**Product**
A motorised pan-tilt mount on a short post. It turns one small solar panel after the sun.

**Who needs it and why**
An operator of remote measuring stations runs several hundred panels and pays for their repairs. Tracking lets a smaller panel and battery feed each station. Site visits cost more than spare parts.

**Volume and cost**
- 3,000 a year.
- A cheap product: price decides most orders.

**Payload**
- Framed panel up to 4 kg, its centre of mass 20 mm above our mounting face and its glass no lower than that.
- Up to 500 mm long in the tilting direction. It must not touch the base surface at full lean.

**Motion**
- Pan: at least 300 degrees.
- Tilt from level: at least 75 degrees one way and 25 the other.
- 6 degrees a second on each axis.
- Holds its position without power.
- Each axis stops itself at its limits and can then drive back, whatever the controller does.

**Setting up by hand**
- The middle of the pan travel can face any heading, however the base bolts lie.
- Takes up a base 8 degrees out of level.

**Size and mass, without panel**
- At most 400 mm high in any position.
- At most 1.5 kg.

**Interfaces**
- Base: four M6 bolts on a 69 mm circle.
- Panel rail: four M3 screws on 80 x 25 mm.
- Supply: one fused pair of wires per axis, 24 V DC, reversed by the controller to change direction. The controller is sold apart and has its own sun sensor.
- Room inside the post for two site cables of 6 mm.

**Environment**
- Outdoors all year in sun and rain, in air up to 40 °C.
- The controller lays the panel level in strong wind.

**Repair**
- One person with hand tools changes a failed drive on site, without soldering.
- As few kinds of spare part as possible.

# The design

**1. What the panel asks of the two axes**

The tilt axis has the hard job. I put the mounting face 48 mm from that axis, so the panel's centre lies 68 mm out. At full lean it asks 4 × 9.81 × 0.068 = 2.67 N m. The mounting plate's own weight brings this to about 2.7, so I rate the drive at 2.8 N m, with 3.4 N m to start from rest.

The pan axis stands upright and lifts nothing, but its bearings take the same 2.7 N m as an overturning moment. Wind adds to both axes.

**2. One kind of drive, used twice**

- A linear actuator could tilt the panel. With a 60 mm crank, 120 degrees of travel needs a stroke of 2 × 60 × sin 60° = 104 mm. Only 49 mm lies between the pan plate and the tilt axis, and the actuator would be a second spare.
- An all-spur gearmotor wastes less power, but with the power off only friction would hold the panel against wind.
- A worm gearmotor holds by itself. Its lead angle is asin(0.4/5.2) = 4.4 degrees, low enough to lock.

Both axes therefore get the same worm gearmotor and hub. Each moving bracket hangs directly on an output shaft.

**3. The stack, from base to panel**

A 500 mm panel at full lean reaches almost 250 mm below the tilt axis. That axis is 294 mm above the base, which leaves over 40 mm. A 38 x 2 mm aluminium tube in a die-cast foot gives this height at low mass.

A fork round the panel would need a second tilt bearing. I use a single arm and fold the mounting plate back over the gearbox. The load then falls 4 mm behind the gearbox's mounting face, between the centres of the two shaft bushes. It bends the plate's root by 39 N × 22 mm, which is 11 MPa across 54 x 3 mm of steel.

Tilt runs 86.5 degrees away from the motor and 33.5 toward it. Pan brings the panel round, so only one side needs the deep lean. At 86.5 degrees the plate's end is 1.8 mm above the pan plate.

**4. Gear train and motor**

The ratio is 30 × (34/11)³ × 34/10 = 3,012. A 3,000 rpm motor gives 1 rpm, or 6 degrees a second.

At an estimated 29% efficiency, 2.8 N m needs 2.8/(3,012 × 0.29) = 3.2 mN m. The 370-size brushed motor gives 3.5 continuously. Running into a jam, the drive may reach about 5 N m, so gears and press fits must bear that, with 5/0.0102 = 490 N at the last mesh. Their root stress and grip have still to be worked out.

- Three pins carry all the intermediate gears, in a body of 46 x 32 x 24 mm.
- Spur teeth have a 25 degree pressure angle, for stout roots on pinions of 10 and 11 teeth.
- The last mesh carries 2.8/0.0102 = 275 N, so it has module 0.6 and a 5.8 mm face. The earlier spur stages have module 0.5 and 2.8 mm.

**5. Shaft and bushes instead of a slewing ring**

The 6 mm shaft, stepped down to 4 mm at its inner end, runs in two sintered bronze bushes, 20.8 mm apart between centres. The leaning panel loads each pan bush with 2.7/0.0208 = 130 N. On the 4 x 4 mm floor bush that is 8 MPa before tooth forces, at 1 rpm. A slewing ring would add cost without need.

**6. Stopping without the controller**

Each axis has two microswitches and a small board. A diode bridge puts each switch in the path of one direction only, so the motor can always drive back. A 0.137 A limiter caps the starting torque and sheds its heat into the steel bracket.

- Pan switches are set to open at 169 degrees each way. If one fails, the striker meets a hardened pin at 172.
- Tilt switches should open near 85 and 32 degrees, with about 2 degrees of scatter. Tilt has no separate hard stop.

**7. Alignment by hand**

Four base bolts allow steps of 90 degrees, so a swivel of 45 degrees each way reaches every heading. A slot in the tube gives that range and one M5 screw locks it. The screw's head grips the tube outside and the plug grips it inside, at a mean radius of 18 mm. Holding a 5 N m jam takes 5/(0.018 × 2 × 0.15) = 0.9 kN of clamping, modest for M5.

Above it, the pan bracket rocks 10 degrees each way on the head yoke, held by three M5 screws.

**8. Cables**

Each axis ends in a red and a black flying lead. The tilt leads hang free in a loop that follows the pan. Site cables can enter through a 13 mm grommet near the foot and leave through two 8 mm holes in the yoke.

**Making**

- Foot: die-cast A380, tube seat bored.
- Tube: sawn 6063-T6, with milled openings.
- Swivel plug: turned S235, welded to the yoke.
- Yoke (2 mm) and three brackets (3 mm): DC01, laser-cut and bent. 3,000 a year does not call for press tools. Small threads are cut in a jig, then the parts are powder-coated.
- Hubs: turned free-cutting steel, nickel-plated.
- Gearbox housings and lids: die-cast zinc. At 6,000 a year, bosses, posts and walls come with the casting; only fits and threads are cut.
- Spur and output gears: sintered steel, hardened, bores ground.
- Pinions: hobbed 16MnCr5, case-hardened.
- Worm wheel: hobbed brass. Worm: thread-cut steel.
- Output shaft: hardened 420 stainless, ground.
- Limit boards: FR4, soldered and varnished, as are the switches' tags.
- Bought: motors, switches, bushes, pins, shims, grommets, connectors and fasteners.

**Assembly**

1. Rivet the tube into the foot. Weld, coat and clamp the head.
2. Press each gear onto its pinion or shaft, and the worm onto the motor. Lay a ring of sealant on the motor's front face, close round its boss and screw holes, as the face hangs 4 mm past the housing's floor, and screw the motor to the housing from inside, through the open end.
3. Stack gears and shaft, grease them, apply sealant and press the lid onto the pins.
4. Fit gearmotor, switches and board to the pan bracket, and the bracket to the head.
5. Build the tilt arm in the same way and lock the payload bracket on its shaft.
6. Lock the arm on the pan shaft, plug in the boards and set the pan switches.

**Service**

To change either drive, first switch the controller off and take the panel off. For the tilt drive, disconnect its leads, unhook the levelling spring proposed below, which may be wound up, loosen the hub's two M4 screws, slide the payload bracket off, unplug and unscrew the board, which covers two of the gearbox screws, and remove the four M3 screws. For the pan drive, lift the arm off and also take the pan bracket off the head. With the lid off, the pins and gears come out and free the motor screws.

**Check against the brief**

- Payload 4 kg: not shown. 2.8 against 2.7 N m is a thin margin on an estimated efficiency, so that and starting are to be measured; the spring proposed below would halve the load.
- 500 mm panel clear of the base: met on a level one. On one 8 degrees out, the low edge touches (220 − 173 × cos 8°)/sin 8° = 350 mm uphill of the post, so the buyer must give the panel's width. At full lean the pan motor passes inside the panel's frame, a few millimetres from the glass, so the rail must run parallel to the tilt axis.
- Pan 300 degrees: met, 338 between switches.
- Tilt 75 and 25 degrees: met by the estimated switch points, about 83 and 30 at worst; to be tested.
- 6 degrees a second: met only with a light load. At rated torque I expect about 4.5, so missed there. The motor needs a winding that still gives 3,012 rpm at 3.2 mN m behind the board, and the limiter a new setting to match; the faster rotor hits a jam harder, so the 5 N m must be checked again.
- Holding without power: expected of the worm, which locks while its friction exceeds tan 4.4° × cos 20° = 0.07. Greased steel on brass has about 0.1 at rest; to be tested under vibration.
- Stopping and driving back: met while the switches work. If a tilt switch fails, the plate runs into the motor or the pan plate. Tilt needs a hard stop too, in the 1.2 degrees left between a late switch and contact.
- Any heading: met. 8 degrees out of level: met about one axis only. Where the base leans sideways to the wanted heading, one setting must give way: missed. The head needs a second levelling hinge, square to the first; 400 − 367 = 33 mm of height is free for it. Its parts, its lock and the way for the site cables past it have to be worked out.
- Height 400 mm: met, 294 + 69 = 363 at the highest sweep. With the head rocked 10 degrees about its pivot, 220 mm up, the plate's edge 34 mm beside the pan axis reaches 220 + 143 × cos 10° + 34 × sin 10° = 367.
- Mass 1.5 kg: met, as the parts add up to about 1.3; to be weighed.
- Base, rail and supply interfaces, cable room: met.
- Rain: to be tested. The gearbox is sealed, but motors and switches stand without covers, which saves parts and is the main risk to life. A vented motor in a loose sleeve would take in water at its brushes. The mounting plate leaves no room for a hood, and a boot over the tags would have five wire holes to leak. So the motor's end cap has no vents and is closed over the shaft's end, a 0.8 mm rubber sleeve is bonded to can and cap, and glue covers the tags. The switches are sealed to IP67, all but their tags, which are varnished. The boards' plugs are not of a sealed type and are packed with silicone grease. The shaft screws and strikers are blackened steel, which rusts; they need a zinc-flake coat.
- 40 °C: to be tested, with the limiter in a jam and the motor without vents.
- Sun: open. The leads and white plugs stand in it and need UV-resistant grades.
- Repair: met for the drives, with one gearmotor type and plugged boards. The switches are of two kinds, with different levers; whether one kind can serve both axes is to be worked out. The spare gearmotor comes with its leads and plug soldered on, cut for the pan axis, whose run is the longer. On the tilt axis a cable tie through the arm's free 5 mm hole holds the slack under the motor, clear of the mounting plate.
- Cost: not costed. As price decides most orders, parts and labour must be priced before release.

With the full panel, wind of about 8 m/s may keep the tilt drive from starting. That estimate needs a test, and the controller must lay the panel level early. A gust can come sooner, so laying the panel level in strong wind is missed. A spring toward level, whose size and place have to be worked out, must carry half of the panel's moment; this leaves 3.4 − 2.7/2 = 2.05 N m for wind instead of 0.7, enough for about 8 × √(2.05/0.7) = 14 m/s. Whether shaft and teeth survive a storm with the panel level is not known either: the buyer must name the wind speed, and the moment has to be calculated.

The model that follows has no spring, second hinge, new winding or tilt stop yet, and I have about 0.2 kg for them. All four hold up its release.

design.py (build123d, millimetres) builds the pieces and their assembly, and ends with product, the parts list, where each made piece names the folder of its shop programs. Its other words: bodies: what moves as one, the first standing still; joins: how the copies of a body hold; joints: a tree, each at 0 in the pose drawn; holds_by: the pair that keeps a setting, or hand, or load; stops: copies that meet at the end of a range; couples: gears, screws, belts and cables; followers: pushed along until they touch; cables: drawn only; order: each copy with the way it comes from, and how far; show: about six seconds of the product at work; stands: false if it is held, hung or bolted down; mounted: what a wall, door or bench holds; carries: the load of its use; yearly: how many are made in a year; spec: the ratings, loads, sizes and flows of such a product; drives: what moves each axis; tools: tool points with their payload. Part 1 of 2:

FILE: design.py
"""Pan-tilt solar tracker gimbal: a post with a hand-set head, and two worm gearmotors on bent steel brackets."""

from functools import cache
from math import acos, asin, atan2, cos, degrees, hypot, pi, radians, sin, sqrt, tan

from build123d import *


# Flange and tube
FLANGE_D = 86
FLANGE_T = 3
FOOT_PCD = 69
FOOT_HOLE = 7  # for M6 site bolts
COLLAR_D = 43  # at its top
COLLAR_TOP = 16
FLANGE_DRAFT = 1
TUBE_D = 38
TUBE_WALL = 2
TUBE_SEAT = TUBE_D + 0.3
SEAT_STOCK = 0.3  # left in the casting
SEAT_CHAMFER = 0.5
TUBE_TOP = 199
RIVETS = 6
RIVET_ANGLES = [360 * k / RIVETS - 90 for k in range(RIVETS)]  # the first under the grommet
RIVET_Z = 10.5
RIVET_D = 3
RIVET_HOLE = 3.1
RIVET_HEAD = 6.3
GROMMET_Z = 36
GROMMET_HOLE = 18
GROMMET_BORE = 13
GROMMET_D = 24
GROMMET_LIP = 2
SWIVEL_Z = 184
SWIVEL_SLOT_W = 6
SWIVEL_SLOT_L = 24.5  # between the centres of its ends, across the tube
SWIVEL = 45  # each way

# Head
PLUG_D = 33.6
PLUG_BORE = 22  # leaves the swivel screw a full thread
PLUG_MOUTH = 28  # under the cable ways
PLUG_MOUTH_L = 12
PLUG_L = 30
PLUG_COLLAR = 4
PLUG_CHAMFER = 1
YOKE_T = 2
YOKE_L = 64
YOKE_Z = TUBE_TOP + PLUG_COLLAR
CHEEK_SIDE = 6  # height of the cheek's upright ends
CHEEK_H = 31
CHEEK_TOP = 26
YOKE_HOLE = 8  # cable ways into the tube
YOKE_HOLE_X = 10
DRIVER_HOLE = 5  # under the pan board's screws
PIVOT_Z = 220
LOCK_R = 14  # lock screw in the far cheek
LEVEL = 10  # each way
CLINCH_HOLE = 6.4  # for an M5 clinch nut
M5_CLEAR = 5.5

# Brackets
SHEET = 3
BEND_R = 2
BEND_OUT = BEND_R + SHEET
PAN_Z = 242  # mounting face of the pan gearbox
PAN_INSIDE = 56  # between the legs
YOKE_W = PAN_INSIDE - 0.8  # room for four coats of powder and for the scatter of the bends
LEG_W = 50
LEG_L = 42
SPARE_HOLE = 5
SPARE_X = 13.5
SPARE_DROP = 10  # under the pivot
PAN_NOSE = 36.5
PAN_TAIL = 44.5
PAN_TAIL_W = 48
WIRE_HOLE = 6
WIRE_BORE = 4  # of its grommet
WIRE_LIP = 1
WIRE_HOLES = [(-39, side * 18.5) for side in (-1, 1)]
TURN_BACK = -17
TURN_FRONT = 47
TURN_EDGE = -17
TURN_CORNER = 6
TURN_CENTRE_HOLE = 7.5
SMALL_PCD = 16  # spare pattern for a smaller hub
SMALL_HOLE = 2
TILT_Y = 17.5  # mounting face of the tilt gearbox
TILT_RISE = 34  # tilt axis over the pan hub
TILT_PLATE = [(33, 29), (13, 29), (2, 20), (TURN_BACK, 20)]  # upper outline, from the tilt axis
TILT_WIRE_HOLE = (38, -24.5)
PAYLOAD_L = 100
PAYLOAD_W = 40
PAYLOAD_RISE = 45
PAYLOAD_ROW = 12.5
PAYLOAD_HOLES = [(x, row * PAYLOAD_ROW) for x in (-40, 0, 40) for row in (-1, 1)] + [(x, 0) for x in (-45, 0, 45)]
PAYLOAD_LEG_W = 54
PAYLOAD_LEG_R = 17
PANEL_CENTRE = 20  # of the rated 4 kg, over the plate's face
STRIKER_EAR = 5
M3_CLEAR = 3.4
M2_CLEAR = 2.2
LEAD_IN = 0.3  # chamfer on turned ends and bores

# Travel
PAN_POSE = -3
TILT_FORWARD = 33.5  # toward the motor
TILT_BACK = 86.5
PAN_STRIKER_R = 20
PAN_STRIKER_D = 4
STOP_R = 21.5  # pin between the tips of the pan levers, which the striker meets if a switch fails
STOP_D = 2.5
STOP_L = 8
STOP_SEAT = STOP_D - 0.02
PAN_STOP = 180 - degrees(acos((PAN_STRIKER_R**2 + STOP_R**2 - (PAN_STRIKER_D + STOP_D) ** 2 / 4) / (2 * PAN_STRIKER_R * STOP_R)))
TILT_STRIKER_R = 18
TILT_STRIKER_ANGLE = (TILT_BACK - TILT_FORWARD) / 2  # puts it midway between the switches at half travel

# Hub
HUB_D = 16
HUB_L = 13
HUB_FLANGE = 32
HUB_FLANGE_T = 3
HUB_PCD = 24
HUB_GAP = 2  # over the bracket that carries the gearbox
HUB_SCREW_Z = 5.5
HUB_SCREW_ANGLE = -45
TILT_HUB_ANGLE = 135  # turns both of its screws away from the payload plate
HUB_THROUGH = 4.5
HUB_PILOT = TURN_CENTRE_HOLE - 0.3  # centres its bracket
HUB_PILOT_H = 1.2
HUB_FOOT = SHEET + HUB_GAP
HUB_FACE = HUB_FOOT + HUB_L

# Gearbox: the mounting face is z = 0, the output shaft points to +z and the motor lies at +x
BOX_L = 46
BOX_W = 32
BOX_H = 24
BOX_BACK = -14.5
BOX_FRONT = BOX_BACK + BOX_L
BOX_CORNER = 2.2
BOX_WALL = 1  # at the rim
MOTOR_WALL = 1.4
BOX_FLOOR = 1.5
BOX_DRAFT = 0.5
CORE_DRAFT = 1
CAST_R = 0.4  # inside corners
STANDOFF_H = 2
STANDOFF_D = 6
LID_T = 2.5
RIM_Z = -STANDOFF_H - LID_T
FLOOR_Z = BOX_FLOOR - BOX_H
BOSS_H = 1.5
OUTPUT_BOSS = 10.5
PIN_BOSS = 5.7
PAD = 11.5
PAD_AT = (24.4, -5.6)
LID_BOSS = 13  # pilot in the bracket
LID_BOSS_H = 2.8
LID_BOSS_HOLE = LID_BOSS + 0.4
MOUNT_HOLES = [(x, y) for x in (-9, 24) for y in (-9, 9)]  # M3 on 33 x 18
SCREW_Y = BOX_W / 2 - BOX_CORNER
SCREW_BOSS_R = 2
JAMB_SCREWS = [(BOX_BACK + 3, side * (BOX_W / 2 - SCREW_BOSS_R)) for side in (1, -1)]
LID_SCREWS = JAMB_SCREWS + [(BOX_FRONT - BOX_CORNER, -SCREW_Y), (21.5, SCREW_Y)]
LID_THREAD = 6.5
END_WALL = 1.6  # carried by the lid
END_W = 25.4  # it laps the jambs of the housing's open end
END_DRAFT = 3  # of its sides
END_GAP = 0.1  # round it, filled with sealant
SILL_H = 1.2  # behind its foot
SILL_W = 0.8
POST_D = 4.2  # round the gear pins
PIN_D = 2.5
PIN_SEAT = PIN_D - 0.02
PIN_L = 24  # pressed into the lid, and lifted off with it to reach the motor's screws
PIN_Z = -BOX_H - 0.2
FLOOR_PIN_HOLE = PIN_D + 0.02
FLOOR_SEAT = 6  # H7, for a sintered bush to ISO 2795
LID_SEAT = 10  # H7, likewise
BUSH_PRESS = 0.02  # the bushes come r7 outside
FLOOR_BUSH = (4, FLOOR_SEAT + BUSH_PRESS, 4)  # bore, outside, length
LID_BUSH = (6, LID_SEAT + BUSH_PRESS, 6)
LID_CORE = 9.6  # cast hole; its far end is the shoulder that the bush stops on
LIP_T = 1.1  # roofs the lid's bush against rain
LIP_BORE = 6.5  # packed with grease
FLOOR_WASHER = (5, 7, 0.5)  # clears the journal's fillet
LID_WASHER = (6, 10, 0.3)  # picked from 0.1 to 0.5 to set the end play
FLOOR_BUSH_Z = -BOX_H - 0.3
FLOOR_BUSH_BOSS = 8.2
FLOOR_BUSH_DRILL = 5.7  # leaves the shoulder that the bush stops on
REAMER_ROOM = 0.5
SEAT_TOP = FLOOR_Z + SILL_H  # under the driver's way to the lower motor screw
PIN_HOLE_Z = PIN_Z - REAMER_ROOM
END_PLAY = 0.1

# Gear train, 3012 : 1
PRESSURE_ANGLE = 25  # of the spur stages, for stout roots
ROOT_FILLET = 0.3  # modules
BACKLASH = 0.025  # off each tooth
WORM_PRESSURE_ANGLE = 20
WORM_BACKLASH = 0.05
WORM_MODULE = 0.4
WORM_PITCH_D = 5.2
WORM_D = WORM_PITCH_D + 2 * WORM_MODULE
WORM_ROOT = WORM_PITCH_D - 2.5 * WORM_MODULE
WORM_LEAD = 1.26
WORM_L = 7
WORM_CHAMFER = 0.6  # blunts the start of the thread
LEAD_ANGLE = degrees(asin(WORM_MODULE / WORM_PITCH_D))  # 4.4 degrees: it locks itself
WORM_GROOVE = WORM_LEAD / 2  # wide at the pitch diameter; the backlash comes off the wheel
WHEEL_TEETH = 30
WHEEL_PITCH_D = WORM_MODULE * WHEEL_TEETH / cos(radians(LEAD_ANGLE))
MODULE = 0.5
PINION_TEETH = 11
GEAR_TEETH = 34
FINAL_MODULE = 0.6
FINAL_TEETH = 10
OUTPUT_TEETH = 34
SHIFT = 0.25  # plus on the pinions, minus on the gears
PINION_ADDENDUM = 0.9  # modules; keeps a land on the tips
GEAR_BORE = 4.3  # spur gears and worm wheel, pressed on their pinions
GEAR_PRESS = 0.03
GEAR_W = 2.8
PINION_BORE = PIN_D + 0.05
PINION_W = 4.9
FINAL_PINION_W = 6.5
FINAL_PRESS = 0.035
THRUST_BOSS = 0.3  # under the final gear, where it rests on the first pinion
OUTPUT_W = 5.8
OUTPUT_BORE = 7
OUTPUT_PRESS = 0.035
STAGE = GEAR_TEETH / PINION_TEETH
FINAL_STAGE = OUTPUT_TEETH / FINAL_TEETH
CENTRES = MODULE * (PINION_TEETH + GEAR_TEETH) / 2
FINAL_CENTRES = FINAL_MODULE * (FINAL_TEETH + OUTPUT_TEETH) / 2
PIN_X = sqrt(FINAL_CENTRES**2 - (CENTRES / 2) ** 2)
PIN_A = (PIN_X, CENTRES / 2)  # second gear
PIN_B = (PIN_X, -CENTRES / 2)  # first and final gear, one over the other
MOTOR_Y = 3
MOTOR_Z = -15
WHEEL_Y = MOTOR_Y - (WORM_PITCH_D + WHEEL_PITCH_D) / 2
PIN_W = (PIN_X + sqrt(CENTRES**2 - (WHEEL_Y - PIN_B[1]) ** 2), WHEEL_Y)  # worm wheel
PINS = [PIN_A, PIN_B, PIN_W]
FIRST_Z = FLOOR_Z + 0.5
FINAL_Z = FIRST_Z + GEAR_W + PINION_W + THRUST_BOSS
SECOND_Z = FINAL_Z - PINION_W
WHEEL_Z = FIRST_Z + PINION_W
OUTPUT_Z = RIM_Z - END_PLAY - LID_WASHER[2] - OUTPUT_W

# Output shaft, with the 6 mm D-end of the 46 x 32 gearbox pattern
SHAFT_D = 6
SHAFT_PLAY = 0.03
SHAFT_OUT = 14
SHAFT_FLAT = 2.5  # from the axis
SHAFT_FLAT_L = 11
SHAFT_BODY = 7
SHAFT_COLLAR = 8
SHAFT_COLLAR_L = 1.5
SHOULDER_Z = FLOOR_BUSH_Z + FLOOR_BUSH[2] + FLOOR_WASHER[2]
JOURNAL_L = 4.2
JOURNAL_R = 0.5

# Motor of the 370 size: the front face is z = 0, the shaft points to +z, the tags lie along x
CAN_D = 24.4
CAN_L = 30.8
CAN_WALL = 0.8
CAN_FRONT = 1.2
MOTOR_L = 32
SLEEVE_D = 26
PILOT_D = 6.4
PILOT_H = 1.3
MOTOR_PCD = 17
MOTOR_SCREW_ANGLE = 33
MOTOR_THREAD = 3
MOTOR_SCREWS = [(s * MOTOR_PCD / 2 * sin(radians(MOTOR_SCREW_ANGLE)), s * MOTOR_PCD / 2 * cos(radians(MOTOR_SCREW_ANGLE))) for s in (-1, 1)]
SPINDLE_D = 2
SPINDLE_OUT = 10.4
KNURL_D = SPINDLE_D + 0.04  # straight knurl that grips the worm
KNURL_L = 5
MOTOR_BUSH = (SPINDLE_D + 0.04, 4.6, 2.2)
ROTOR_D = 16
STACK_L = 15
STACK_Z = -21
AIR_GAP = 0.35
CAP_DEPTH = 4.5
TAG_X = 9
TAG_L = 3.5
GLUE_ARC = 60
GLUE_W = 5
GLUE_H = 2.4

# Microswitch, 20 x 10 pattern: the origin is midway between its holes, the lever lies at +y
SWITCH_L = 19.8
SWITCH_H = 10.2
SWITCH_T = 6.4
SWITCH_FOOT = -2.9
SWITCH_PITCH = 9.5
SWITCH_HOLES = [(side * SWITCH_PITCH / 2, 0) for side in (-1, 1)]
LEVER_HINGE = (-8.6, 7.6)
LEVER_LIFT = 12.5
LEVER_TRAVEL = 10.5  # it switches at 7.5
LEVER_W = 3.6
LEVER_T = 0.3
PAN_LEVER = 17
TILT_LEVER = 19.7  # to its bend
TILT_TIP = 3.5  # bent up, so that the striker meets it squarely
TILT_TIP_ANGLE = 50
COVER_T = 1.2  # a seam runs round the case
PLUNGER_X = -2.5
TERMINAL_X = {"COM": -8, "NO": 0.8, "NC": 8}
TERMINAL_L = 3.5  # solder tags, which end 6.4 from the holes
TERMINAL_W = 3.2
PAN_SWITCH = (-30.6, 10.4)
SETTING_HOLE = 3.2  # a pan switch swings about its outer screw, 1.1 each way at the lever's tip
M2_WASHER = (M2_CLEAR, 5, 0.3)  # ISO 7089, under the nut that locks it
TILT_SWITCH = (20, 27)

# Limit board: the sockets open to +y
BOARD_L = 32
BOARD_W = 18
BOARD_T = 1.6
BOARD_CORNER = 2
BOARD_HOLES = [(side * 13, -0.5) for side in (-1, 1)]
SPACER = (M2_CLEAR, 4, 4)
COOLING_PAD = (11, 8)  # between the current limiter and the bracket
COOLING_PAD_Y = -4
PAN_BOARD_X = -24.5
TILT_BOARD_X = 29.5  # clear of the striker; a corner and a plug peep past the plate's edge
SOCKET_PITCH = 2  # JST PH
SOCKET_DEPTH = 7.6
SOCKET_H = 4.8
SOCKET_PIN_Y = BOARD_W / 2 - 6.25
SOCKET_PIN_HOLE = 0.75
PLUG_OUT = 2
POWER_SOCKET = (-5.5, 3)  # place along the board, ways
SWITCH_SOCKET = (4.5, 4)

UP = (Align.CENTER, Align.CENTER, Align.MIN)
DOWN = (Align.CENTER, Align.CENTER, Align.MAX)


def polar(r, angle):
    return r * cos(radians(angle)), r * sin(radians(angle))


def frame(origin, x_dir, z_dir):
    return Plane(origin, x_dir=x_dir, z_dir=z_dir).location


def rims(builder, d):
    """The round edges of that diameter, from the lowest up."""
    return builder.edges().filter_by(GeomType.CIRCLE).filter_by(lambda e: abs(2 * e.radius - d) < 0.001).sort_by(Axis.Z)


def spots(places, points):
    """Points of a part as they lie in the plane of its bracket, for each place of that part."""
    return [tuple((place * Pos(*p)).position)[:2] for place in places for p in points]


# Switches, boards and holes on a bracket, seen from the gearbox's mounting face
PAN_SWITCHES = [frame((PAN_SWITCH[0], s * PAN_SWITCH[1], SHEET + SWITCH_T * (s < 0)), (0, -s, 0), (0, 0, s)) for s in (-1, 1)]
TILT_SWITCHES = [frame((TILT_SWITCH[0], s * TILT_SWITCH[1], SHEET + SWITCH_T * (s < 0)), (-1, 0, 0), (0, 0, s)) for s in (-1, 1)]
PAN_BOARD = frame((PAN_BOARD_X, 0, -SPACER[2]), (0, -1, 0), (0, 0, -1))
TILT_BOARD = frame((TILT_BOARD_X, 0, SHEET + SPACER[2]), (0, -1, 0), (0, 0, 1))
PAN_PIVOTS, PAN_SETTINGS = spots(PAN_SWITCHES, SWITCH_HOLES[:1]), spots(PAN_SWITCHES, SWITCH_HOLES[1:])
PAN_M2 = PAN_PIVOTS + spots([PAN_BOARD], BOARD_HOLES)
TILT_M2 = spots(TILT_SWITCHES, SWITCH_HOLES) + spots([TILT_BOARD], BOARD_HOLES)
HUB_HOLES = [polar(HUB_PCD / 2, 90 * k) for k in range(4)]
LEG_HOLES = [polar(HUB_PCD / 2, TILT_HUB_ANGLE + 90 * k) for k in range(4)]
SMALL_HOLES = [polar(SMALL_PCD / 2, 45 + 90 * k) for k in range(4)]
TILT_STRIKER = polar(TILT_STRIKER_R, TILT_STRIKER_ANGLE)
PAN_FLAT = PAN_INSIDE / 2 - BEND_R  # where the pan plate's bends begin
CHEEK_FLAT = YOKE_T + BEND_R  # where the cheeks' bends end


# ---- Post and head


def flange_casting():
    """With stock in the tube's seat."""
    with BuildPart() as casting:
        with BuildSketch(Plane.XZ) as section:
            lean = tan(radians(FLANGE_DRAFT))
            Polygon((0, 0), (FLANGE_D / 2, 0), (FLANGE_D / 2 - lean * FLANGE_T, FLANGE_T), (COLLAR_D / 2 + lean * (COLLAR_TOP - FLANGE_T), FLANGE_T),
                    (COLLAR_D / 2, COLLAR_TOP), (0, COLLAR_TOP), align=None)
            fillet(section.vertices().group_by(Axis.Y)[1], 1.2)  # rim, and the collar's root
            fillet(section.vertices().group_by(Axis.Y)[-1].sort_by(Axis.X)[-1], 0.8)
        revolve(axis=Axis.Z)
        with BuildSketch():
            Circle(TUBE_D / 2 - TUBE_WALL)  # cable way
            with PolarLocations(FOOT_PCD / 2, 4, 45):
                Circle(FOOT_HOLE / 2)
        extrude(amount=COLLAR_TOP, taper=-2 * FLANGE_DRAFT, mode=Mode.SUBTRACT)
        with BuildSketch(Plane.XY.offset(COLLAR_TOP)):
            Circle(TUBE_SEAT / 2 - SEAT_STOCK)
        extrude(amount=FLANGE_T + SEAT_STOCK - COLLAR_TOP, taper=2 * FLANGE_DRAFT, mode=Mode.SUBTRACT)
    return casting.part


def make_flange():
    with BuildPart() as flange:
        add(flange_casting())
        with Locations((0, 0, FLANGE_T)):
            Cylinder(TUBE_SEAT / 2, COLLAR_TOP, align=UP, mode=Mode.SUBTRACT)
        chamfer(flange.edges().group_by(Axis.Z)[-1].sort_by(SortBy.RADIUS)[0], SEAT_CHAMFER)
        with Locations((0, 0, RIVET_Z)), PolarLocations(TUBE_D / 2, RIVETS, RIVET_ANGLES[0]):
            Cylinder(RIVET_HOLE / 2, 10, rotation=(0, 90, 0), mode=Mode.SUBTRACT)
    return flange.part


def make_tube():
    with BuildPart() as tube:
        with BuildSketch(Plane.XY.offset(FLANGE_T)):
            Circle(TUBE_D / 2)
            Circle(TUBE_D / 2 - TUBE_WALL, mode=Mode.SUBTRACT)
        extrude(amount=TUBE_TOP - FLANGE_T)
        with BuildSketch(Plane.XZ):
            with Locations((0, GROMMET_Z)):
                Circle(GROMMET_HOLE / 2)
            with Locations((0, SWIVEL_Z)):
                SlotCenterToCenter(SWIVEL_SLOT_L, SWIVEL_SLOT_W)
        extrude(amount=TUBE_D, mode=Mode.SUBTRACT)
        with Locations((0, 0, RIVET_Z)), PolarLocations(TUBE_D / 2, RIVETS, RIVET_ANGLES[0]):
            Cylinder(RIVET_HOLE / 2, 10, rotation=(0, 90, 0), mode=Mode.SUBTRACT)
    return tube.part


RIVET_SEAT = COLLAR_D / 2 + tan(radians(FLANGE_DRAFT)) * (COLLAR_TOP - RIVET_Z + RIVET_HEAD / 4)
RIVET_GRIP = RIVET_SEAT - (TUBE_D / 2 - TUBE_WALL) + 0.1


def make_rivet():
    with BuildPart() as rivet:
        with BuildSketch(Plane.XZ):
            with BuildLine():
                Polyline((0, 1.1), (0, -RIVET_GRIP - RIVET_D), (RIVET_D / 2, -RIVET_GRIP - RIVET_D), (0.7 * RIVET_D, -RIVET_GRIP - 1), (0.7 * RIVET_D, -RIVET_GRIP),
                         (RIVET_D / 2, -RIVET_GRIP), (RIVET_D / 2, 0), (RIVET_HEAD / 2, 0), (RIVET_HEAD / 2, 0.2))
                TangentArc((0, 1.1), (RIVET_HEAD / 2, 0.2), tangent=(1, 0))
            make_face()
        revolve(axis=Axis.Z)
    return rivet.part


def make_grommet():
    """As it sits, bent round the tube's wall; the origin is on the tube's axis."""
    outer, inner = TUBE_D / 2, TUBE_D / 2 - TUBE_WALL
    with BuildPart() as grommet:
        with BuildSketch(Plane.XZ):
            Circle(GROMMET_D / 2)
            Circle(GROMMET_BORE / 2, mode=Mode.SUBTRACT)
        extrude(amount=TUBE_D)
        with BuildSketch(Plane.XY.offset(-GROMMET_D)):
            Circle(outer + GROMMET_LIP)
            Circle(inner - GROMMET_LIP, mode=Mode.SUBTRACT)
        extrude(amount=2 * GROMMET_D, mode=Mode.INTERSECT)
        fillet(grommet.faces().filter_by(lambda f: abs((f.radius or 0) - outer - GROMMET_LIP) < 0.01).edges(), 1.5)
        with BuildPart(mode=Mode.SUBTRACT):  # the groove that takes the wall
            Cylinder(outer, 2 * GROMMET_D)
            Cylinder(inner, 2 * GROMMET_D, mode=Mode.SUBTRACT)
            Cylinder(GROMMET_HOLE / 2, 2 * TUBE_D, rotation=(90, 0, 0), mode=Mode.SUBTRACT)
    return grommet.part


def make_swivel_plug():
    """z = 0 is the shoulder that rests on the tube."""
    with BuildPart() as plug:
        Cylinder(TUBE_D / 2, PLUG_COLLAR, align=UP)
        Cylinder(PLUG_D / 2, PLUG_L, align=DOWN)
        chamfer(plug.edges().sort_by(Axis.Z)[0], PLUG_CHAMFER)
        with Locations((0, 0, PLUG_COLLAR)):
            CounterBoreHole(PLUG_BORE / 2, PLUG_MOUTH / 2, PLUG_MOUTH_L)
        with BuildSketch(Plane.XZ):
            with Locations((0, SWIVEL_Z - TUBE_TOP)):
                Circle(5 / 2)  # M5
        extrude(amount=TUBE_D, mode=Mode.SUBTRACT)
    return plug.part


def bend_section(thickness):
    """A quarter bend about the origin, in the first quadrant."""
    with BuildSketch() as section:
        Circle(BEND_R + thickness)
        Circle(BEND_R, mode=Mode.SUBTRACT)
        Rectangle(4 * thickness, 4 * thickness, align=(Align.MIN, Align.MIN), mode=Mode.INTERSECT)
    return section.sketch


def yoke_floor():
    with BuildSketch() as floor:
        Rectangle(YOKE_L, YOKE_W - 2 * CHEEK_FLAT)
        with GridLocations(2 * YOKE_HOLE_X, 0, 2, 1):
            Circle(YOKE_HOLE / 2, mode=Mode.SUBTRACT)
        with Locations(*spots([PAN_BOARD], BOARD_HOLES)):
            Circle(DRIVER_HOLE / 2, mode=Mode.SUBTRACT)
    return floor.sketch


def yoke_cheek(side):
    """Heights count from the yoke's underside. The far cheek, side 1, also takes the lock screw."""
    with BuildSketch() as cheek:
        Polygon((-YOKE_L / 2, CHEEK_FLAT), (YOKE_L / 2, CHEEK_FLAT), (YOKE_L / 2, CHEEK_SIDE), (CHEEK_TOP / 2, CHEEK_H), (-CHEEK_TOP / 2, CHEEK_H), (-YOKE_L / 2, CHEEK_SIDE), align=None)
        fillet(cheek.vertices().group_by(Axis.Y)[-1], 8)
        fillet(cheek.vertices().group_by(Axis.Y)[1], 3)
        with Locations(*[(x, PIVOT_Z - YOKE_Z) for x in ((0, -LOCK_R) if side > 0 else (0,))]):
            Circle(CLINCH_HOLE / 2, mode=Mode.SUBTRACT)
    return cheek.sketch


def make_head_yoke():
    with BuildPart() as yoke:
        extrude(yoke_floor(), amount=YOKE_T)
        for side in (-1, 1):
            with BuildSketch(Plane.YZ):
                with Locations((side * (YOKE_W / 2 - CHEEK_FLAT), CHEEK_FLAT)):
                    add(bend_section(YOKE_T), rotation=-90 if side > 0 else 180)
            extrude(amount=YOKE_L / 2, both=True)
            with BuildSketch(Plane.XZ.offset(-side * (YOKE_W - YOKE_T) / 2)):
                add(yoke_cheek(side))
            extrude(amount=YOKE_T / 2, both=True)
    return yoke.part


# ---- Brackets: each outline is the flat of one leg, as the laser cuts it


def gearbox_holes():
    with BuildSketch() as holes:
        Circle(LID_BOSS_HOLE / 2)
        with Locations(*MOUNT_HOLES):
            Circle(M3_CLEAR / 2)
    return holes.sketch


def pan_plate():
    with BuildSketch() as plate:
        with BuildLine():
            ThreePointArc((LEG_W / 2, -PAN_FLAT), (PAN_NOSE, 0), (LEG_W / 2, PAN_FLAT))
            Polyline((LEG_W / 2, PAN_FLAT), (-LEG_W / 2, PAN_FLAT), (-LEG_W / 2, PAN_TAIL_W / 2), (-PAN_TAIL, PAN_TAIL_W / 2),
                     (-PAN_TAIL, -PAN_TAIL_W / 2), (-LEG_W / 2, -PAN_TAIL_W / 2), (-LEG_W / 2, -PAN_FLAT), (LEG_W / 2, -PAN_FLAT))
        make_face()
        fillet(plate.vertices().group_by(Axis.X)[0], 2)
        fillet(plate.vertices().filter_by(lambda v: abs(v.X + LEG_W / 2) < 0.01 and abs(v.Y) < PAN_FLAT - 1), 1.5)
        add(gearbox_holes(), mode=Mode.SUBTRACT)
        with Locations(*WIRE_HOLES):
            Circle(WIRE_HOLE / 2, mode=Mode.SUBTRACT)
        with Locations(*PAN_SETTINGS):
            Circle(SETTING_HOLE / 2, mode=Mode.SUBTRACT)
    return plate.sketch


def pan_leg(side):
    """Heights count from the pan plate's underside. The far leg, side 1, has the slot of the lock screw."""
    pivot = PIVOT_Z - PAN_Z
    with BuildSketch() as leg:
        with Locations((0, -BEND_R)):
            Rectangle(LEG_W, LEG_L - BEND_R, align=(Align.CENTER, Align.MAX))
        fillet(leg.vertices().group_by(Axis.Y)[0], 1)
        with Locations((0, pivot)):
            Circle(M5_CLEAR / 2, mode=Mode.SUBTRACT)
        if side > 0:
            with BuildLine(mode=Mode.PRIVATE) as arc:
                CenterArc((0, pivot), LOCK_R, 180 - LEVEL, 2 * LEVEL)
            SlotArc(arc.edge(), M5_CLEAR, mode=Mode.SUBTRACT)
        else:
            with Locations((-SPARE_X, pivot - SPARE_DROP), (SPARE_X, pivot - SPARE_DROP)):
                Circle(SPARE_HOLE / 2, mode=Mode.SUBTRACT)
    return leg.sketch


def make_pan_bracket():
    """The origin is on the pan axis, at the plate's underside."""
    with BuildPart() as bracket:
        extrude(pan_plate(), amount=SHEET, dir=(0, 0, 1))
        for side in (-1, 1):
            with BuildSketch(Plane.YZ):
                with Locations((side * PAN_FLAT, -BEND_R)):
                    add(bend_section(SHEET), rotation=0 if side > 0 else 90)
            extrude(amount=LEG_W / 2, both=True)
            with BuildSketch(Plane.XZ.offset(-side * (PAN_INSIDE + SHEET) / 2)):
                add(pan_leg(side))
            extrude(amount=SHEET / 2, both=True)
        with Locations(*PAN_M2):
            Hole(2 / 2)  # M2
        with Locations((-STOP_R, 0)):
            Hole(STOP_SEAT / 2)
    return bracket.part


def turning_foot():
    with BuildSketch() as foot:
        with Locations((TURN_BACK, TURN_EDGE)):
            Rectangle(TURN_FRONT - TURN_BACK, TILT_Y - BEND_R - TURN_EDGE, align=(Align.MIN, Align.MIN))
        fillet(foot.vertices().group_by(Axis.Y)[0], TURN_CORNER)
        Circle(TURN_CENTRE_HOLE / 2, mode=Mode.SUBTRACT)
    return foot.sketch


def tilt_plate():
    """Heights count from the tilt axis."""
    with BuildSketch() as plate:
        Polygon((TURN_BACK, BEND_OUT - TILT_RISE), (TURN_FRONT, BEND_OUT - TILT_RISE), *TILT_PLATE, align=None)
        fillet(plate.vertices().group_by(Axis.Y)[1].sort_by(Axis.X)[0], TURN_CORNER)
        fillet(plate.vertices().group_by(Axis.Y)[-1], 1)
        add(gearbox_holes(), mode=Mode.SUBTRACT)
    return plate.sketch


def make_turning_bracket():
    """The origin is on the pan axis, at the face that lies on the hub."""
    with BuildPart() as bracket:
        extrude(turning_foot(), amount=SHEET)
        with BuildSketch(Plane.YZ.offset(TURN_BACK)):
            with Locations((TILT_Y - BEND_R, BEND_OUT)):
                add(bend_section(SHEET), rotation=-90)
        extrude(amount=TURN_FRONT - TURN_BACK)
        with BuildSketch(Plane.XZ.offset(-TILT_Y)):
            with Locations((0, TILT_RISE)):
                add(tilt_plate())
        extrude(amount=-SHEET)
        with BuildSketch():
            with Locations(*HUB_HOLES):
                Circle(3 / 2)  # M3
            with Locations(*SMALL_HOLES):
                Circle(SMALL_HOLE / 2)
            with Locations((PAN_STRIKER_R, 0)):
                Circle(PAN_STRIKER_D / 2)  # M4
        extrude(amount=SHEET, mode=Mode.SUBTRACT)
        with BuildSketch(Plane.XZ.offset(-TILT_Y)):
            with Locations(*[(x, TILT_RISE - y) for x, y in TILT_M2]):
                Circle(2 / 2)  # M2
            with Locations((TILT_WIRE_HOLE[0], TILT_RISE + TILT_WIRE_HOLE[1])):
                Circle(SPARE_HOLE / 2)
        extrude(amount=-SHEET, mode=Mode.SUBTRACT)
    return bracket.part


def payload_plate():
    with BuildSketch() as plate:
        RectangleRounded(PAYLOAD_L, PAYLOAD_W, 0.5)
        with Locations(*PAYLOAD_HOLES):
            Circle(M3_CLEAR / 2, mode=Mode.SUBTRACT)
    return plate.sketch


def payload_leg():
    """Heights count from the tilt axis."""
    corner = (PAYLOAD_LEG_W / 2, PAYLOAD_RISE - BEND_R)
    touch = polar(PAYLOAD_LEG_R, degrees(atan2(corner[1], corner[0]) - acos(PAYLOAD_LEG_R / hypot(*corner))))
    with BuildSketch() as leg:
        with BuildLine():
            Polyline(touch, corner, (-corner[0], corner[1]), (-touch[0], touch[1]))
            ThreePointArc((-touch[0], touch[1]), (0, -PAYLOAD_LEG_R), touch)
        make_face()
        with Locations((TILT_STRIKER[0], -TILT_STRIKER[1])):
            Circle(STRIKER_EAR)
        fillet(leg.vertices().filter_by(lambda v: abs(hypot(v.X - TILT_STRIKER[0], v.Y + TILT_STRIKER[1]) - STRIKER_EAR) < 0.01 and hypot(v.X, v.Y) < PAYLOAD_LEG_R + 1), 2)
        Circle(TURN_CENTRE_HOLE / 2, mode=Mode.SUBTRACT)
    return leg.sketch


def make_payload_bracket():
    """The origin is on the tilt axis, at the face that lies on the hub."""
    with BuildPart() as bracket:
        with BuildSketch(Plane.XY.offset(PAYLOAD_RISE)):
            with Locations((0, -BEND_R - PAYLOAD_W / 2)):
                add(payload_plate())
        extrude(amount=SHEET)
        with BuildSketch(Plane.YZ):
            with Locations((-BEND_R, PAYLOAD_RISE - BEND_R)):
                add(bend_section(SHEET))
        extrude(amount=PAYLOAD_LEG_W / 2, both=True)
        with BuildSketch(Plane.XZ):
            add(payload_leg())
            with Locations(*LEG_HOLES, (TILT_STRIKER[0], -TILT_STRIKER[1])):
                Circle(3 / 2, mode=Mode.SUBTRACT)  # M3
        extrude(amount=-SHEET)
    return bracket.part


def make_hub():
    """z = 0 is the end toward the gearbox. The shaft's end stops on the bore's shoulder."""
    with BuildPart() as hub:
        Cylinder(HUB_D / 2, HUB_L, align=UP)
        with Locations((0, 0, HUB_L)):
            Cylinder(HUB_FLANGE / 2, HUB_FLANGE_T, align=DOWN)
            Cylinder(HUB_PILOT / 2, HUB_PILOT_H, align=UP)
        Cylinder(SHAFT_D / 2, SHAFT_OUT - HUB_FOOT, align=UP, mode=Mode.SUBTRACT)
        levels = hub.edges().group_by(Axis.Z)
        chamfer(levels[0] + levels[-1] + hub.edges().filter_by(GeomType.CIRCLE).group_by(SortBy.RADIUS)[-1], LEAD_IN)
        Hole(HUB_THROUGH / 2)
        with Locations(*HUB_HOLES):
            Hole(M3_CLEAR / 2)
        with Locations((0, 0, HUB_SCREW_Z)), PolarLocations(0, 2, HUB_SCREW_ANGLE, 180):
            Cylinder(4 / 2, HUB_D, rotation=(0, 90, 0), align=UP, mode=Mode.SUBTRACT)  # M4
    return hub.part


# ---- Gearbox


def box_outline():
    with BuildSketch() as outline:
        with Locations((BOX_BACK + BOX_L / 2, 0)):
            RectangleRounded(BOX_L, BOX_W, BOX_CORNER)
    return outline.sketch


def housing_outside():
    with BuildPart() as outside:
        with BuildSketch(Plane.XY.offset(RIM_Z)):
            with Locations((BOX_BACK, 0)):
                RectangleRounded(BOX_L + 0.2, BOX_W, BOX_CORNER, align=(Align.MIN, Align.CENTER))
        extrude(amount=-BOX_H - RIM_Z, taper=BOX_DRAFT)
        fillet(outside.edges().group_by(Axis.Z)[0], 0.8)
        split(bisect_by=Plane.YZ.offset(BOX_FRONT), keep=Keep.BOTTOM)  # the motor's seat has no draft
        with BuildSketch(Plane.XY.offset(-BOX_H)):
            Circle(OUTPUT_BOSS / 2)
            with Locations(PIN_A, PIN_B):
                Circle(PIN_BOSS / 2)
            with Locations(PAD_AT):
                RectangleRounded(PAD, PAD, 2)
        extrude(amount=-BOSS_H, taper=3)
        fillet(outside.edges().group_by(Axis.Z)[0], 0.4)
    return outside.part


def end_wall(outer, gap=0):
    """The wall that hangs from the lid, from that x inward; with a gap, the rebate that takes it."""
    depth, thickness = RIM_Z - FLOOR_Z - END_GAP + gap, BOX_BACK + END_WALL + gap - outer
    with BuildPart() as wall:
        for drop in (0, depth):
            with BuildSketch(Plane.XY.offset(RIM_Z - drop)):
                with Locations((outer + thickness / 2, 0)):
                    Rectangle(thickness - 2 * drop * tan(radians(CORE_DRAFT)), END_W + 2 * gap - 2 * drop * tan(radians(END_DRAFT)))
        loft(ruled=True)
    return wall.part


def housing_room():
    """What the core forms: open at the far end, where the driver comes in for the motor screws. The lid's wall lies there in a rebate, before two jambs and a sill.."""
    inside, front, jambs = BOX_W / 2 - BOX_WALL, BOX_FRONT - MOTOR_WALL, BOX_BACK + END_WALL + END_GAP
    with BuildPart() as room:
        with BuildSketch(Plane.XY.offset(RIM_Z)) as plan:
            with Locations((BOX_BACK, 0)):
                Rectangle(front - BOX_BACK, 2 * inside, align=(Align.MIN, Align.CENTER))
            for (x, y), outward in zip(LID_SCREWS[2:], (1, 0)):
                with Locations((x + 4 * outward, y + (4 if y > 0 else -4))):
                    RectangleRounded(2 * SCREW_BOSS_R + 8 * abs(outward) + 0.02, 2 * SCREW_BOSS_R + 8, SCREW_BOSS_R, mode=Mode.SUBTRACT)
            fillet(plan.vertices().filter_by(lambda v: v.X > 0 and (abs(abs(v.Y) - inside) < 0.01 or abs(v.X - front) < 0.01)), 0.6)
        extrude(amount=FLOOR_Z - RIM_Z, taper=CORE_DRAFT)
        with BuildSketch(Plane.XY.offset(RIM_Z)):
            with Locations(*[(x - 4, y + (4 if y > 0 else -4)) for x, y in JAMB_SCREWS]):
                RectangleRounded(2 * SCREW_BOSS_R + 8, 2 * SCREW_BOSS_R + 8, SCREW_BOSS_R)
        extrude(amount=FLOOR_Z - RIM_Z, taper=-END_DRAFT, mode=Mode.SUBTRACT)
        fillet(room.edges().filter_by(lambda e: e.length > 10 and e.center().X < 0 and abs(e.center().Y) > inside - 0.5), 0.6)
        for at, d, top in ((PIN_A, POST_D, SECOND_Z), (PIN_B, POST_D, FIRST_Z), (PIN_W, POST_D, FIRST_Z), ((0, 0), FLOOR_BUSH_BOSS, SEAT_TOP)):
            with BuildSketch(Plane.XY.offset(top)):
                with Locations(at):
                    Circle(d / 2)
            extrude(amount=FLOOR_Z - top, taper=-2 * CORE_DRAFT, mode=Mode.SUBTRACT)
        fillet(room.edges().group_by(Axis.Z)[0].filter_by(lambda e: e.center().X > jambs - 1), CAST_R)
        with BuildSketch(Plane.XZ):  # the sill
            Polygon((BOX_BACK, FLOOR_Z), (jambs + SILL_W + SILL_H / 2, FLOOR_Z), (jambs + SILL_W, FLOOR_Z + SILL_H), (BOX_BACK, FLOOR_Z + SILL_H), align=None)
        extrude(amount=inside, both=True, mode=Mode.SUBTRACT)
        add(end_wall(BOX_BACK - 3, END_GAP))
        with BuildSketch(Plane.XZ):  # lead-in on the jambs
            Polygon((jambs - CAST_R, RIM_Z), (jambs - CAST_R, RIM_Z - 2 * CAST_R), (jambs + CAST_R, RIM_Z), align=None)
        extrude(amount=END_W / 2, both=True)
    return room.part


def motor_holes():
    with BuildPart() as holes:
        with BuildSketch(Plane.YZ.offset(BOX_FRONT)):
            with Locations((MOTOR_Y, MOTOR_Z)):
                Circle(PILOT_D / 2 + 0.05)
                with Locations(*[(y, x) for x, y in MOTOR_SCREWS]):
                    Circle(2.7 / 2)
        extrude(amount=-2 * MOTOR_WALL)
    return holes.part


def make_gearbox_housing():
    with BuildPart() as housing:
        add(housing_outside())
        add(housing_room(), mode=Mode.SUBTRACT)
        add(motor_holes(), mode=Mode.SUBTRACT)
        with Locations((0, 0, FLOOR_BUSH_Z)):
            Cylinder(FLOOR_SEAT / 2, BOX_H, align=UP, mode=Mode.SUBTRACT)
            Cylinder(FLOOR_BUSH_DRILL / 2, REAMER_ROOM, align=DOWN, mode=Mode.SUBTRACT)
        chamfer(rims(housing, FLOOR_SEAT)[-1], LEAD_IN)
        with Locations(*[(x, y, PIN_HOLE_Z) for x, y in PINS]):
            Cylinder(FLOOR_PIN_HOLE / 2, BOX_H, align=UP, mode=Mode.SUBTRACT)
        with Locations(*[(x, y, RIM_Z) for x, y in LID_SCREWS]):
            Hole(2 / 2, LID_THREAD)  # M2
    return housing.part


def lid_core():
    """The bush's hole, and the shaft's way through the lip."""
    with BuildPart() as core:
        for d, low, high in ((LID_CORE, RIM_Z, LID_BOSS_H - LIP_T), (LIP_BORE, LID_BOSS_H - LIP_T, LID_BOSS_H)):
            with BuildSketch(Plane.XY.offset(low)):
                Circle(d / 2)
            extrude(amount=high - low, taper=2 * CORE_DRAFT)
    return core.part


def lid_casting():
    with BuildPart() as lid:
        with BuildSketch(Plane.XY.offset(RIM_Z)):
            add(box_outline())
        extrude(amount=LID_T, taper=2 * CORE_DRAFT)
        with BuildSketch(Plane.XY.offset(-STANDOFF_H)):
            with Locations(*MOUNT_HOLES):
                Circle(STANDOFF_D / 2)
            SlotCenterPoint([(a + b) / 2 for a, b in zip(PIN_W, MOUNT_HOLES[2])], PIN_W, STANDOFF_D + 0.2)  # one standoff also takes a gear pin
        extrude(amount=STANDOFF_H, taper=2 * CORE_DRAFT)
        with BuildSketch(Plane.XY.offset(-STANDOFF_H)):
            Circle(LID_BOSS / 2)
        extrude(amount=STANDOFF_H + LID_BOSS_H, taper=2 * CORE_DRAFT)
        add(end_wall(BOX_BACK))
        with BuildSketch(Plane.XY.offset(-STANDOFF_H)):
            with Locations(PIN_A, PIN_B):
                Circle(POST_D / 2)
        extrude(amount=PIN_Z + PIN_L + STANDOFF_H, taper=2 * CORE_DRAFT)  # flush with the pins
        for at, gear_top in ((PIN_A, SECOND_Z + GEAR_W + PINION_W), (PIN_W, WHEEL_Z + GEAR_W)):  # posts that hold the gears down
            with BuildSketch(Plane.XY.offset(gear_top + 2 * END_PLAY)):
                with Locations(at):
                    Circle(POST_D / 2)
            extrude(amount=RIM_Z - gear_top - 2 * END_PLAY, taper=-CORE_DRAFT)
        sides = lid.faces().filter_by(Axis.Z).sort_by(SortBy.AREA)[-2:]
        wall_root = lid.edges().filter_by(Axis.Y).filter_by_position(Axis.Z, RIM_Z - 0.01, RIM_Z + 0.01).sort_by(Axis.X)[-2]
        fillet([wall_root] + [edge for side in sides for root in side.inner_wires() for edge in root.edges()], CAST_R)
        with Locations(*LID_SCREWS):
            Hole(M2_CLEAR / 2)
        add(lid_core(), mode=Mode.SUBTRACT)
    return lid.part


def make_gearbox_lid():
    with BuildPart() as lid:
        add(lid_casting())
        with Locations((0, 0, RIM_Z)):
            Cylinder(LID_SEAT / 2, LID_BUSH[2], align=UP, mode=Mode.SUBTRACT)
        chamfer(rims(lid, LID_SEAT)[0], LEAD_IN)
        with Locations(*PINS):
            Hole(PIN_SEAT / 2)
        with Locations(*MOUNT_HOLES):
            Hole(3 / 2, STANDOFF_H + LID_T + 1)  # M3
    return lid.part


def tip_d(module, teeth, shift, addendum=1):
    return module * (teeth + 2 * shift + 2 * addendum)


@cache
def gear_outline(module, teeth, shift, addendum=1, helix=0, pressure_angle=PRESSURE_ANGLE, backlash=BACKLASH):
    """Involute teeth with filleted roots, the first one centred on +x."""
    pitch = module * teeth / cos(radians(helix)) / 2
    pressure = atan2(tan(radians(pressure_angle)), cos(radians(helix)))
    base, tip, root = pitch * cos(pressure), pitch + module * (addendum + shift), pitch - module * (1.25 - shift)
    involute = lambda angle: tan(angle) - angle
    at_pitch = (pi / 2 + 2 * shift * tan(pressure)) / teeth - backlash / pitch / 2
    half = lambda r: degrees(at_pitch + involute(pressure) - involute(acos(min(base / r, 1))))
    blend = ROOT_FILLET * module
    if root + blend > hypot(base, blend):  # the fillet runs into the involute
        start, foot = hypot(base, sqrt((root + blend) ** 2 - base**2) - blend), half(root + blend) + degrees(blend / base)
    else:  # or into a radial flank under it
        start, foot = sqrt((root + blend) ** 2 - blend**2), half(base) + degrees(asin(blend / (root + blend)))
    radii = [max(base, start) + (tip - max(base, start)) * (k / 4) ** 1.5 for k in range(5)]
    with BuildLine() as tooth:
        for side in (-1, 1):
            Spline(*[polar(r, side * half(r)) for r in radii])
            if start < base:
                Line(polar(start, side * half(base)), polar(base, side * half(base)))
            RadiusArc(polar(start, side * half(start)), polar(root, side * foot), side * blend)
        RadiusArc(polar(tip, -half(tip)), polar(tip, half(tip)), -tip)
        RadiusArc(polar(root, foot), polar(root, 360 / teeth - foot), -root)
    with BuildSketch() as outline:
        make_face([edge.rotate(Axis.Z, 360 * k / teeth) for k in range(teeth) for edge in tooth.edges()])
    return outline.sketch


GEAR = (MODULE, GEAR_TEETH, -SHIFT)
PINION = (MODULE, PINION_TEETH, SHIFT, PINION_ADDENDUM)
FINAL_PINION = (FINAL_MODULE, FINAL_TEETH, SHIFT, PINION_ADDENDUM)
OUTPUT = (FINAL_MODULE, OUTPUT_TEETH, -SHIFT)


def flat_gear(teeth, width, bore):
    with BuildPart() as gear:
        extrude(gear_outline(*teeth), amount=width, dir=(0, 0, 1))
        Hole(bore / 2)
    return gear.part


def make_spur_gear():
    return flat_gear(GEAR, GEAR_W, GEAR_BORE)


def make_output_gear():
    return flat_gear(OUTPUT, OUTPUT_W, OUTPUT_BORE)


def seated_pinion(teeth, width, seat_l, press):
    """Above its teeth is the seat for the gear that drives it."""
    with BuildPart() as pinion:
        Cylinder((GEAR_BORE + press) / 2, width + seat_l, align=UP)
        chamfer(pinion.edges().sort_by(Axis.Z)[-1], LEAD_IN)
        extrude(gear_outline(*teeth), amount=width, dir=(0, 0, 1))
        Hole(PINION_BORE / 2)
    return pinion.part


def make_pinion():
    return seated_pinion(PINION, PINION_W, GEAR_W, GEAR_PRESS)


def make_final_pinion():
    return seated_pinion(FINAL_PINION, FINAL_PINION_W, GEAR_W + THRUST_BOSS, FINAL_PRESS)


def wheel_twist(height):
    return degrees(2 * height * tan(radians(LEAD_ANGLE)) / WHEEL_PITCH_D)


def make_worm_wheel():
    """Right-hand helical teeth."""
    with BuildPart() as wheel:
        face = gear_outline(WORM_MODULE, WHEEL_TEETH, 0, 1, LEAD_ANGLE, WORM_PRESSURE_ANGLE, WORM_BACKLASH).face()
        add(Solid.extrude_linear_with_rotation(face, (0, 0, 0), (0, 0, GEAR_W), wheel_twist(GEAR_W)))
        Hole(GEAR_BORE / 2)
    return wheel.part


def worm_groove(r):
    """Width of the groove at that radius."""
    return WORM_GROOVE + (2 * r - WORM_PITCH_D) * tan(radians(WORM_PRESSURE_ANGLE))


def make_worm():
    """One right-hand start; the groove crosses +x at z = 0."""
    root, over = WORM_ROOT / 2, WORM_D / 2 + 0.1
    with BuildPart() as turn:
        with BuildLine() as path:
            Helix(WORM_LEAD, WORM_LEAD, WORM_PITCH_D / 2)
        with BuildSketch(Plane.XZ):
            Polygon((root, -worm_groove(root) / 2), (over, -worm_groove(over) / 2), (over, worm_groove(over) / 2), (root, worm_groove(root) / 2), align=None)
        sweep(path=path.line, is_frenet=True)
    with BuildPart() as worm:
        Cylinder(WORM_D / 2, WORM_L, rotation=(0, 0, 100), align=UP)
        chamfer(rims(worm, WORM_D)[-1], WORM_CHAMFER)
        for k in range(-1, int(WORM_L / WORM_LEAD) + 2):
            with Locations((0, 0, k * WORM_LEAD)):
                add(turn.part, mode=Mode.SUBTRACT)
        Hole(SPINDLE_D / 2)
    return worm.part


def shaft_steps():
    """Diameter, from and to, from the floor's end up."""
    seat_top = OUTPUT_Z + OUTPUT_W - 0.2
    return [(FLOOR_BUSH[0] - SHAFT_PLAY, SHOULDER_Z - JOURNAL_L, SHOULDER_Z), (SHAFT_BODY, SHOULDER_Z, OUTPUT_Z - SHAFT_COLLAR_L), (SHAFT_COLLAR, OUTPUT_Z - SHAFT_COLLAR_L, OUTPUT_Z),
            (OUTPUT_BORE + OUTPUT_PRESS, OUTPUT_Z, seat_top), (SHAFT_D - SHAFT_PLAY, seat_top, SHAFT_OUT)]


def make_output_shaft():
    """The flat faces +x."""
    with BuildPart() as shaft:
        for d, low, high in shaft_steps():
            with Locations((0, 0, low)):
                Cylinder(d / 2, high - low, align=UP)
        journal, _, _, seat, spindle = (rims(shaft, d) for d, *_ in shaft_steps())
        chamfer([journal[0], seat[-1], spindle[-1]], LEAD_IN)
        fillet(rims(shaft, FLOOR_BUSH[0] - SHAFT_PLAY)[-1], JOURNAL_R)
        with Locations((SHAFT_FLAT, 0, SHAFT_OUT)):
            Box(SHAFT_D, SHAFT_D, SHAFT_FLAT_L, align=(Align.MIN, Align.CENTER, Align.MAX), mode=Mode.SUBTRACT)
    return shaft.part


# ---- Limit board


def socket_pins(at, ways):
    return [(at + SOCKET_PITCH * ((ways - 1) / 2 - k), SOCKET_PIN_Y) for k in range(ways)]

def make_limit_board():
    with BuildPart() as board:
        with BuildSketch():
            RectangleRounded(BOARD_L, BOARD_W, BOARD_CORNER)
            with Locations(*BOARD_HOLES):
                Circle(M2_CLEAR / 2, mode=Mode.SUBTRACT)
            with Locations(*socket_pins(*POWER_SOCKET), *socket_pins(*SWITCH_SOCKET)):
                Circle(SOCKET_PIN_HOLE / 2, mode=Mode.SUBTRACT)
        extrude(amount=BOARD_T)
    return board.part


# ---- Bought: the motor


def make_motor_can():
    with BuildPart() as can:
        Cylinder(CAN_D / 2, CAN_L, align=DOWN)
        fillet(can.edges().sort_by(Axis.Z)[-1], 0.8)
        with Locations((0, 0, -CAN_FRONT)):
            Cylinder(CAN_D / 2 - CAN_WALL, CAN_L, align=DOWN, mode=Mode.SUBTRACT)
        Cylinder(PILOT_D / 2, PILOT_H, align=UP)
        Hole(MOTOR_BUSH[1] / 2)
        with Locations(*MOTOR_SCREWS):
            Cylinder(2, MOTOR_THREAD, align=DOWN)  # drawn collars
            Hole(2.5 / 2, MOTOR_THREAD)
    return can.part


def make_motor_sleeve():
    with BuildPart() as sleeve:
        Cylinder(SLEEVE_D / 2, MOTOR_L, align=DOWN)
        fillet(sleeve.edges().filter_by(GeomType.CIRCLE), 0.5)
        Hole(CAN_D / 2)
    return sleeve.part


def make_motor_magnet():
    """One ferrite arc."""
    with BuildPart() as magnet:
        with BuildSketch(Plane.XZ):
            with Locations((ROTOR_D / 2 + AIR_GAP, STACK_Z - 1)):
                Rectangle(CAN_D / 2 - CAN_WALL - ROTOR_D / 2 - AIR_GAP, STACK_L + 2, align=(Align.MIN, Align.MIN))
        revolve(axis=Axis.Z, revolution_arc=140)
    return magnet.part


def make_motor_end_cap():
    with BuildPart() as cap:
        with Locations((0, 0, -MOTOR_L)):
            Cylinder(CAN_D / 2, MOTOR_L - CAN_L, align=UP)
            Cylinder(CAN_D / 2 - CAN_WALL, CAP_DEPTH, align=UP)
            Cylinder(3.2, 1.4, align=DOWN)  # bearing boss
        with Locations((0, 0, -CAN_L)):
            Cylinder(CAN_D / 2 - CAN_WALL - 1, CAP_DEPTH, align=UP, mode=Mode.SUBTRACT)
            Cylinder(MOTOR_BUSH[1] / 2, MOTOR_BUSH[2] - 0.4, align=DOWN, mode=Mode.SUBTRACT)
        with Locations((0, 0, -MOTOR_L - 0.8)):
            Cylinder(1.3, 1, align=UP, mode=Mode.SUBTRACT)  # blind, which keeps rain off the shaft's end
        with BuildSketch(Plane.XY.offset(-MOTOR_L)):
            with GridLocations(2 * TAG_X, 0, 2, 1):
                Rectangle(0.4, 2)
        extrude(amount=MOTOR_L - CAN_L, mode=Mode.SUBTRACT)
    return cap.part


def make_motor_brush():
    """A tag, and the leaf that lies on the commutator."""
    with BuildPart() as brush:
        with Locations((TAG_X, 0, -MOTOR_L - TAG_L)):
            Box(0.4, 2, TAG_L + CAP_DEPTH, align=UP)
        with BuildSketch(Plane.XY.offset(CAP_DEPTH - MOTOR_L - 1.6)):
            Polygon((TAG_X - 0.2, 1), (TAG_X + 0.2, 1), (TAG_X + 0.2, 2.2), (-1.5, 2.2), (-1.5, 2), (TAG_X - 0.2, 2), align=None)
        extrude(amount=1.6)
    return brush.part


def make_motor_glue():
    """A bead along the rim that covers a tag and the joints of its wires."""
    with BuildPart() as glue:
        with BuildSketch(Plane.XY.offset(-MOTOR_L)):
            with BuildLine(mode=Mode.PRIVATE) as arc:
                CenterArc((0, 0), TAG_X + 0.8, -GLUE_ARC / 2, GLUE_ARC)
            SlotArc(arc.edge(), GLUE_W)
        extrude(amount=-GLUE_H)
        fillet(glue.edges().group_by(Axis.Z)[0], GLUE_H - 0.4)
        with Locations((TAG_X, 0, -MOTOR_L)):
            with BuildPart(mode=Mode.PRIVATE) as blob:
                Cone(1.6, 3.2, TAG_L + 0.6, align=DOWN)
                fillet(blob.edges().sort_by(Axis.Z)[0], 1.4)
            add(blob.part)
            Box(0.4, 2, TAG_L, align=DOWN, mode=Mode.SUBTRACT)
    return glue.part


def make_motor_rotor():
    """Shaft and three-pole stack."""
    with BuildPart() as rotor:
        with BuildSketch(Plane.XY.offset(STACK_Z)):
            Circle(ROTOR_D / 2)
            Circle(ROTOR_D / 2 - 1, mode=Mode.SUBTRACT)
            with PolarLocations(ROTOR_D / 2, 3, 60):
                Rectangle(4, 2, mode=Mode.SUBTRACT)
            with PolarLocations(ROTOR_D / 4, 3):
                Rectangle(ROTOR_D / 2 - 1, 2.4)
            Circle(2.4)
        extrude(amount=STACK_L)
        with Locations((0, 0, SPINDLE_OUT)):
            Cylinder(SPINDLE_D / 2, SPINDLE_OUT + MOTOR_L + 0.6, align=DOWN)
        with Locations((0, 0, SPINDLE_OUT - WORM_L / 2)):
            Cylinder(KNURL_D / 2, KNURL_L)
        chamfer(rims(rotor, SPINDLE_D)[-1], LEAD_IN)
        with Locations((0, 0, STACK_Z + STACK_L)):
            Cylinder(1.8, PILOT_H - MOTOR_BUSH[2] - END_PLAY - STACK_Z - STACK_L, align=UP)  # spacer
    return rotor.part


def make_motor_winding():
    """Three coils and the commutator."""
    with BuildPart() as winding:
        with BuildPart(mode=Mode.PRIVATE) as coil:
            with BuildSketch(Plane.YZ.offset(2.4)):
                with Locations((0, STACK_Z + STACK_L / 2)):
                    RectangleRounded(7.2, STACK_L + 5, 2.4)
                    Rectangle(2.4, STACK_L, mode=Mode.SUBTRACT)
            extrude(amount=3.5)
        with PolarLocations(0, 3):
            add(coil.part)
        with Locations((0, 0, STACK_Z - 2)):
            Cylinder(3.5, 1.5, align=DOWN)  # riser
        with Locations((0, 0, -CAN_L + 0.5)):
            Cylinder(2, CAN_L + STACK_Z - 3, align=UP)
        Hole(SPINDLE_D / 2)
    return winding.part


# ---- Bought: switches, plugs and fasteners


def make_switch_case():
    top = SWITCH_FOOT + SWITCH_H
    with BuildPart() as case:
        with BuildSketch():
            with Locations((0, top - SWITCH_H / 2)):
                RectangleRounded(SWITCH_L, SWITCH_H, 0.4)
            with Locations(*SWITCH_HOLES):
                Circle(2.35 / 2, mode=Mode.SUBTRACT)
        extrude(amount=SWITCH_T)
        with Locations((PLUNGER_X, top - 1.4, SWITCH_T / 2)):
            Box(2.9, 2.8, 2.1, mode=Mode.SUBTRACT)  # the plunger's guide
        with Locations((*LEVER_HINGE, SWITCH_T / 2)):
            Cylinder(0.65, LEVER_W + 0.2, mode=Mode.SUBTRACT)
        with Locations(*[(side * SWITCH_L / 2, 2.2, SWITCH_T / 2) for side in (-1, 1)]):
            Box(1.2, 2, SWITCH_T / 2, mode=Mode.SUBTRACT)  # the cover's catches
        with BuildSketch(Plane.XY.offset(COVER_T)):  # the cover's seam
            with Locations((0, top - SWITCH_H / 2)):
                Rectangle(SWITCH_L, SWITCH_H)
                RectangleRounded(SWITCH_L - 0.4, SWITCH_H - 0.4, 0.2, mode=Mode.SUBTRACT)
        extrude(amount=0.15, mode=Mode.SUBTRACT)
    return case.part


def switch_lever(reach, tip=0):
    foot = SWITCH_FOOT + SWITCH_H - 1
    under = LEVER_HINGE[1] + (PLUNGER_X - LEVER_HINGE[0]) * tan(radians(LEVER_LIFT)) - 0.1
    with BuildPart() as lever:
        with Locations(Location((*LEVER_HINGE, SWITCH_T / 2), (0, 0, LEVER_LIFT))):
            Cylinder(0.6, LEVER_W)
            Box(reach, LEVER_T, LEVER_W, align=(Align.MIN, Align.CENTER, Align.CENTER))
            if tip:
                with Locations(Location((reach, 0, 0), (0, 0, TILT_TIP_ANGLE))):
                    Cylinder(LEVER_T / 2, LEVER_W)
                    Box(tip, LEVER_T, LEVER_W, align=(Align.MIN, Align.CENTER, Align.CENTER))
        with Locations((PLUNGER_X, (under + foot) / 2, SWITCH_T / 2)):
            Cylinder(1, under - foot, rotation=(90, 0, 0))  # plunger
    return lever.part


def make_pan_switch_lever():
    return switch_lever(PAN_LEVER)


def make_tilt_switch_lever():
    return switch_lever(TILT_LEVER, TILT_TIP)


def make_switch_terminals():
    with BuildPart() as terminals:
        with Locations(*[(x, SWITCH_FOOT, SWITCH_T / 2) for x in TERMINAL_X.values()]):
            Box(0.5, TERMINAL_L, TERMINAL_W, align=(Align.CENTER, Align.MAX, Align.CENTER))
            with Locations((0, 1.5 - TERMINAL_L, 0)):
                Cylinder(0.7, 1, rotation=(0, 90, 0), mode=Mode.SUBTRACT)
    return terminals.part


def make_socket(ways):
    """JST PH, side entry: it stands on z = 0 with its mouth at the board's edge."""
    with BuildPart() as socket:
        with Locations((0, BOARD_W / 2, 0)):
            Box(SOCKET_PITCH * ways + 1.9, SOCKET_DEPTH, SOCKET_H, align=(Align.CENTER, Align.MAX, Align.MIN))
            with Locations((0, 0, 0.7)):
                Box(SOCKET_PITCH * ways + 0.7, 5, SOCKET_H - 1.4, align=(Align.CENTER, Align.MAX, Align.MIN), mode=Mode.SUBTRACT)
                Box(2, 4, SOCKET_H, align=(Align.CENTER, Align.MAX, Align.MIN), mode=Mode.SUBTRACT)  # keyway
        with Locations(*socket_pins(0, ways)):
            Cylinder(0.25, BOARD_T + 1.4, align=DOWN)
    return socket.part
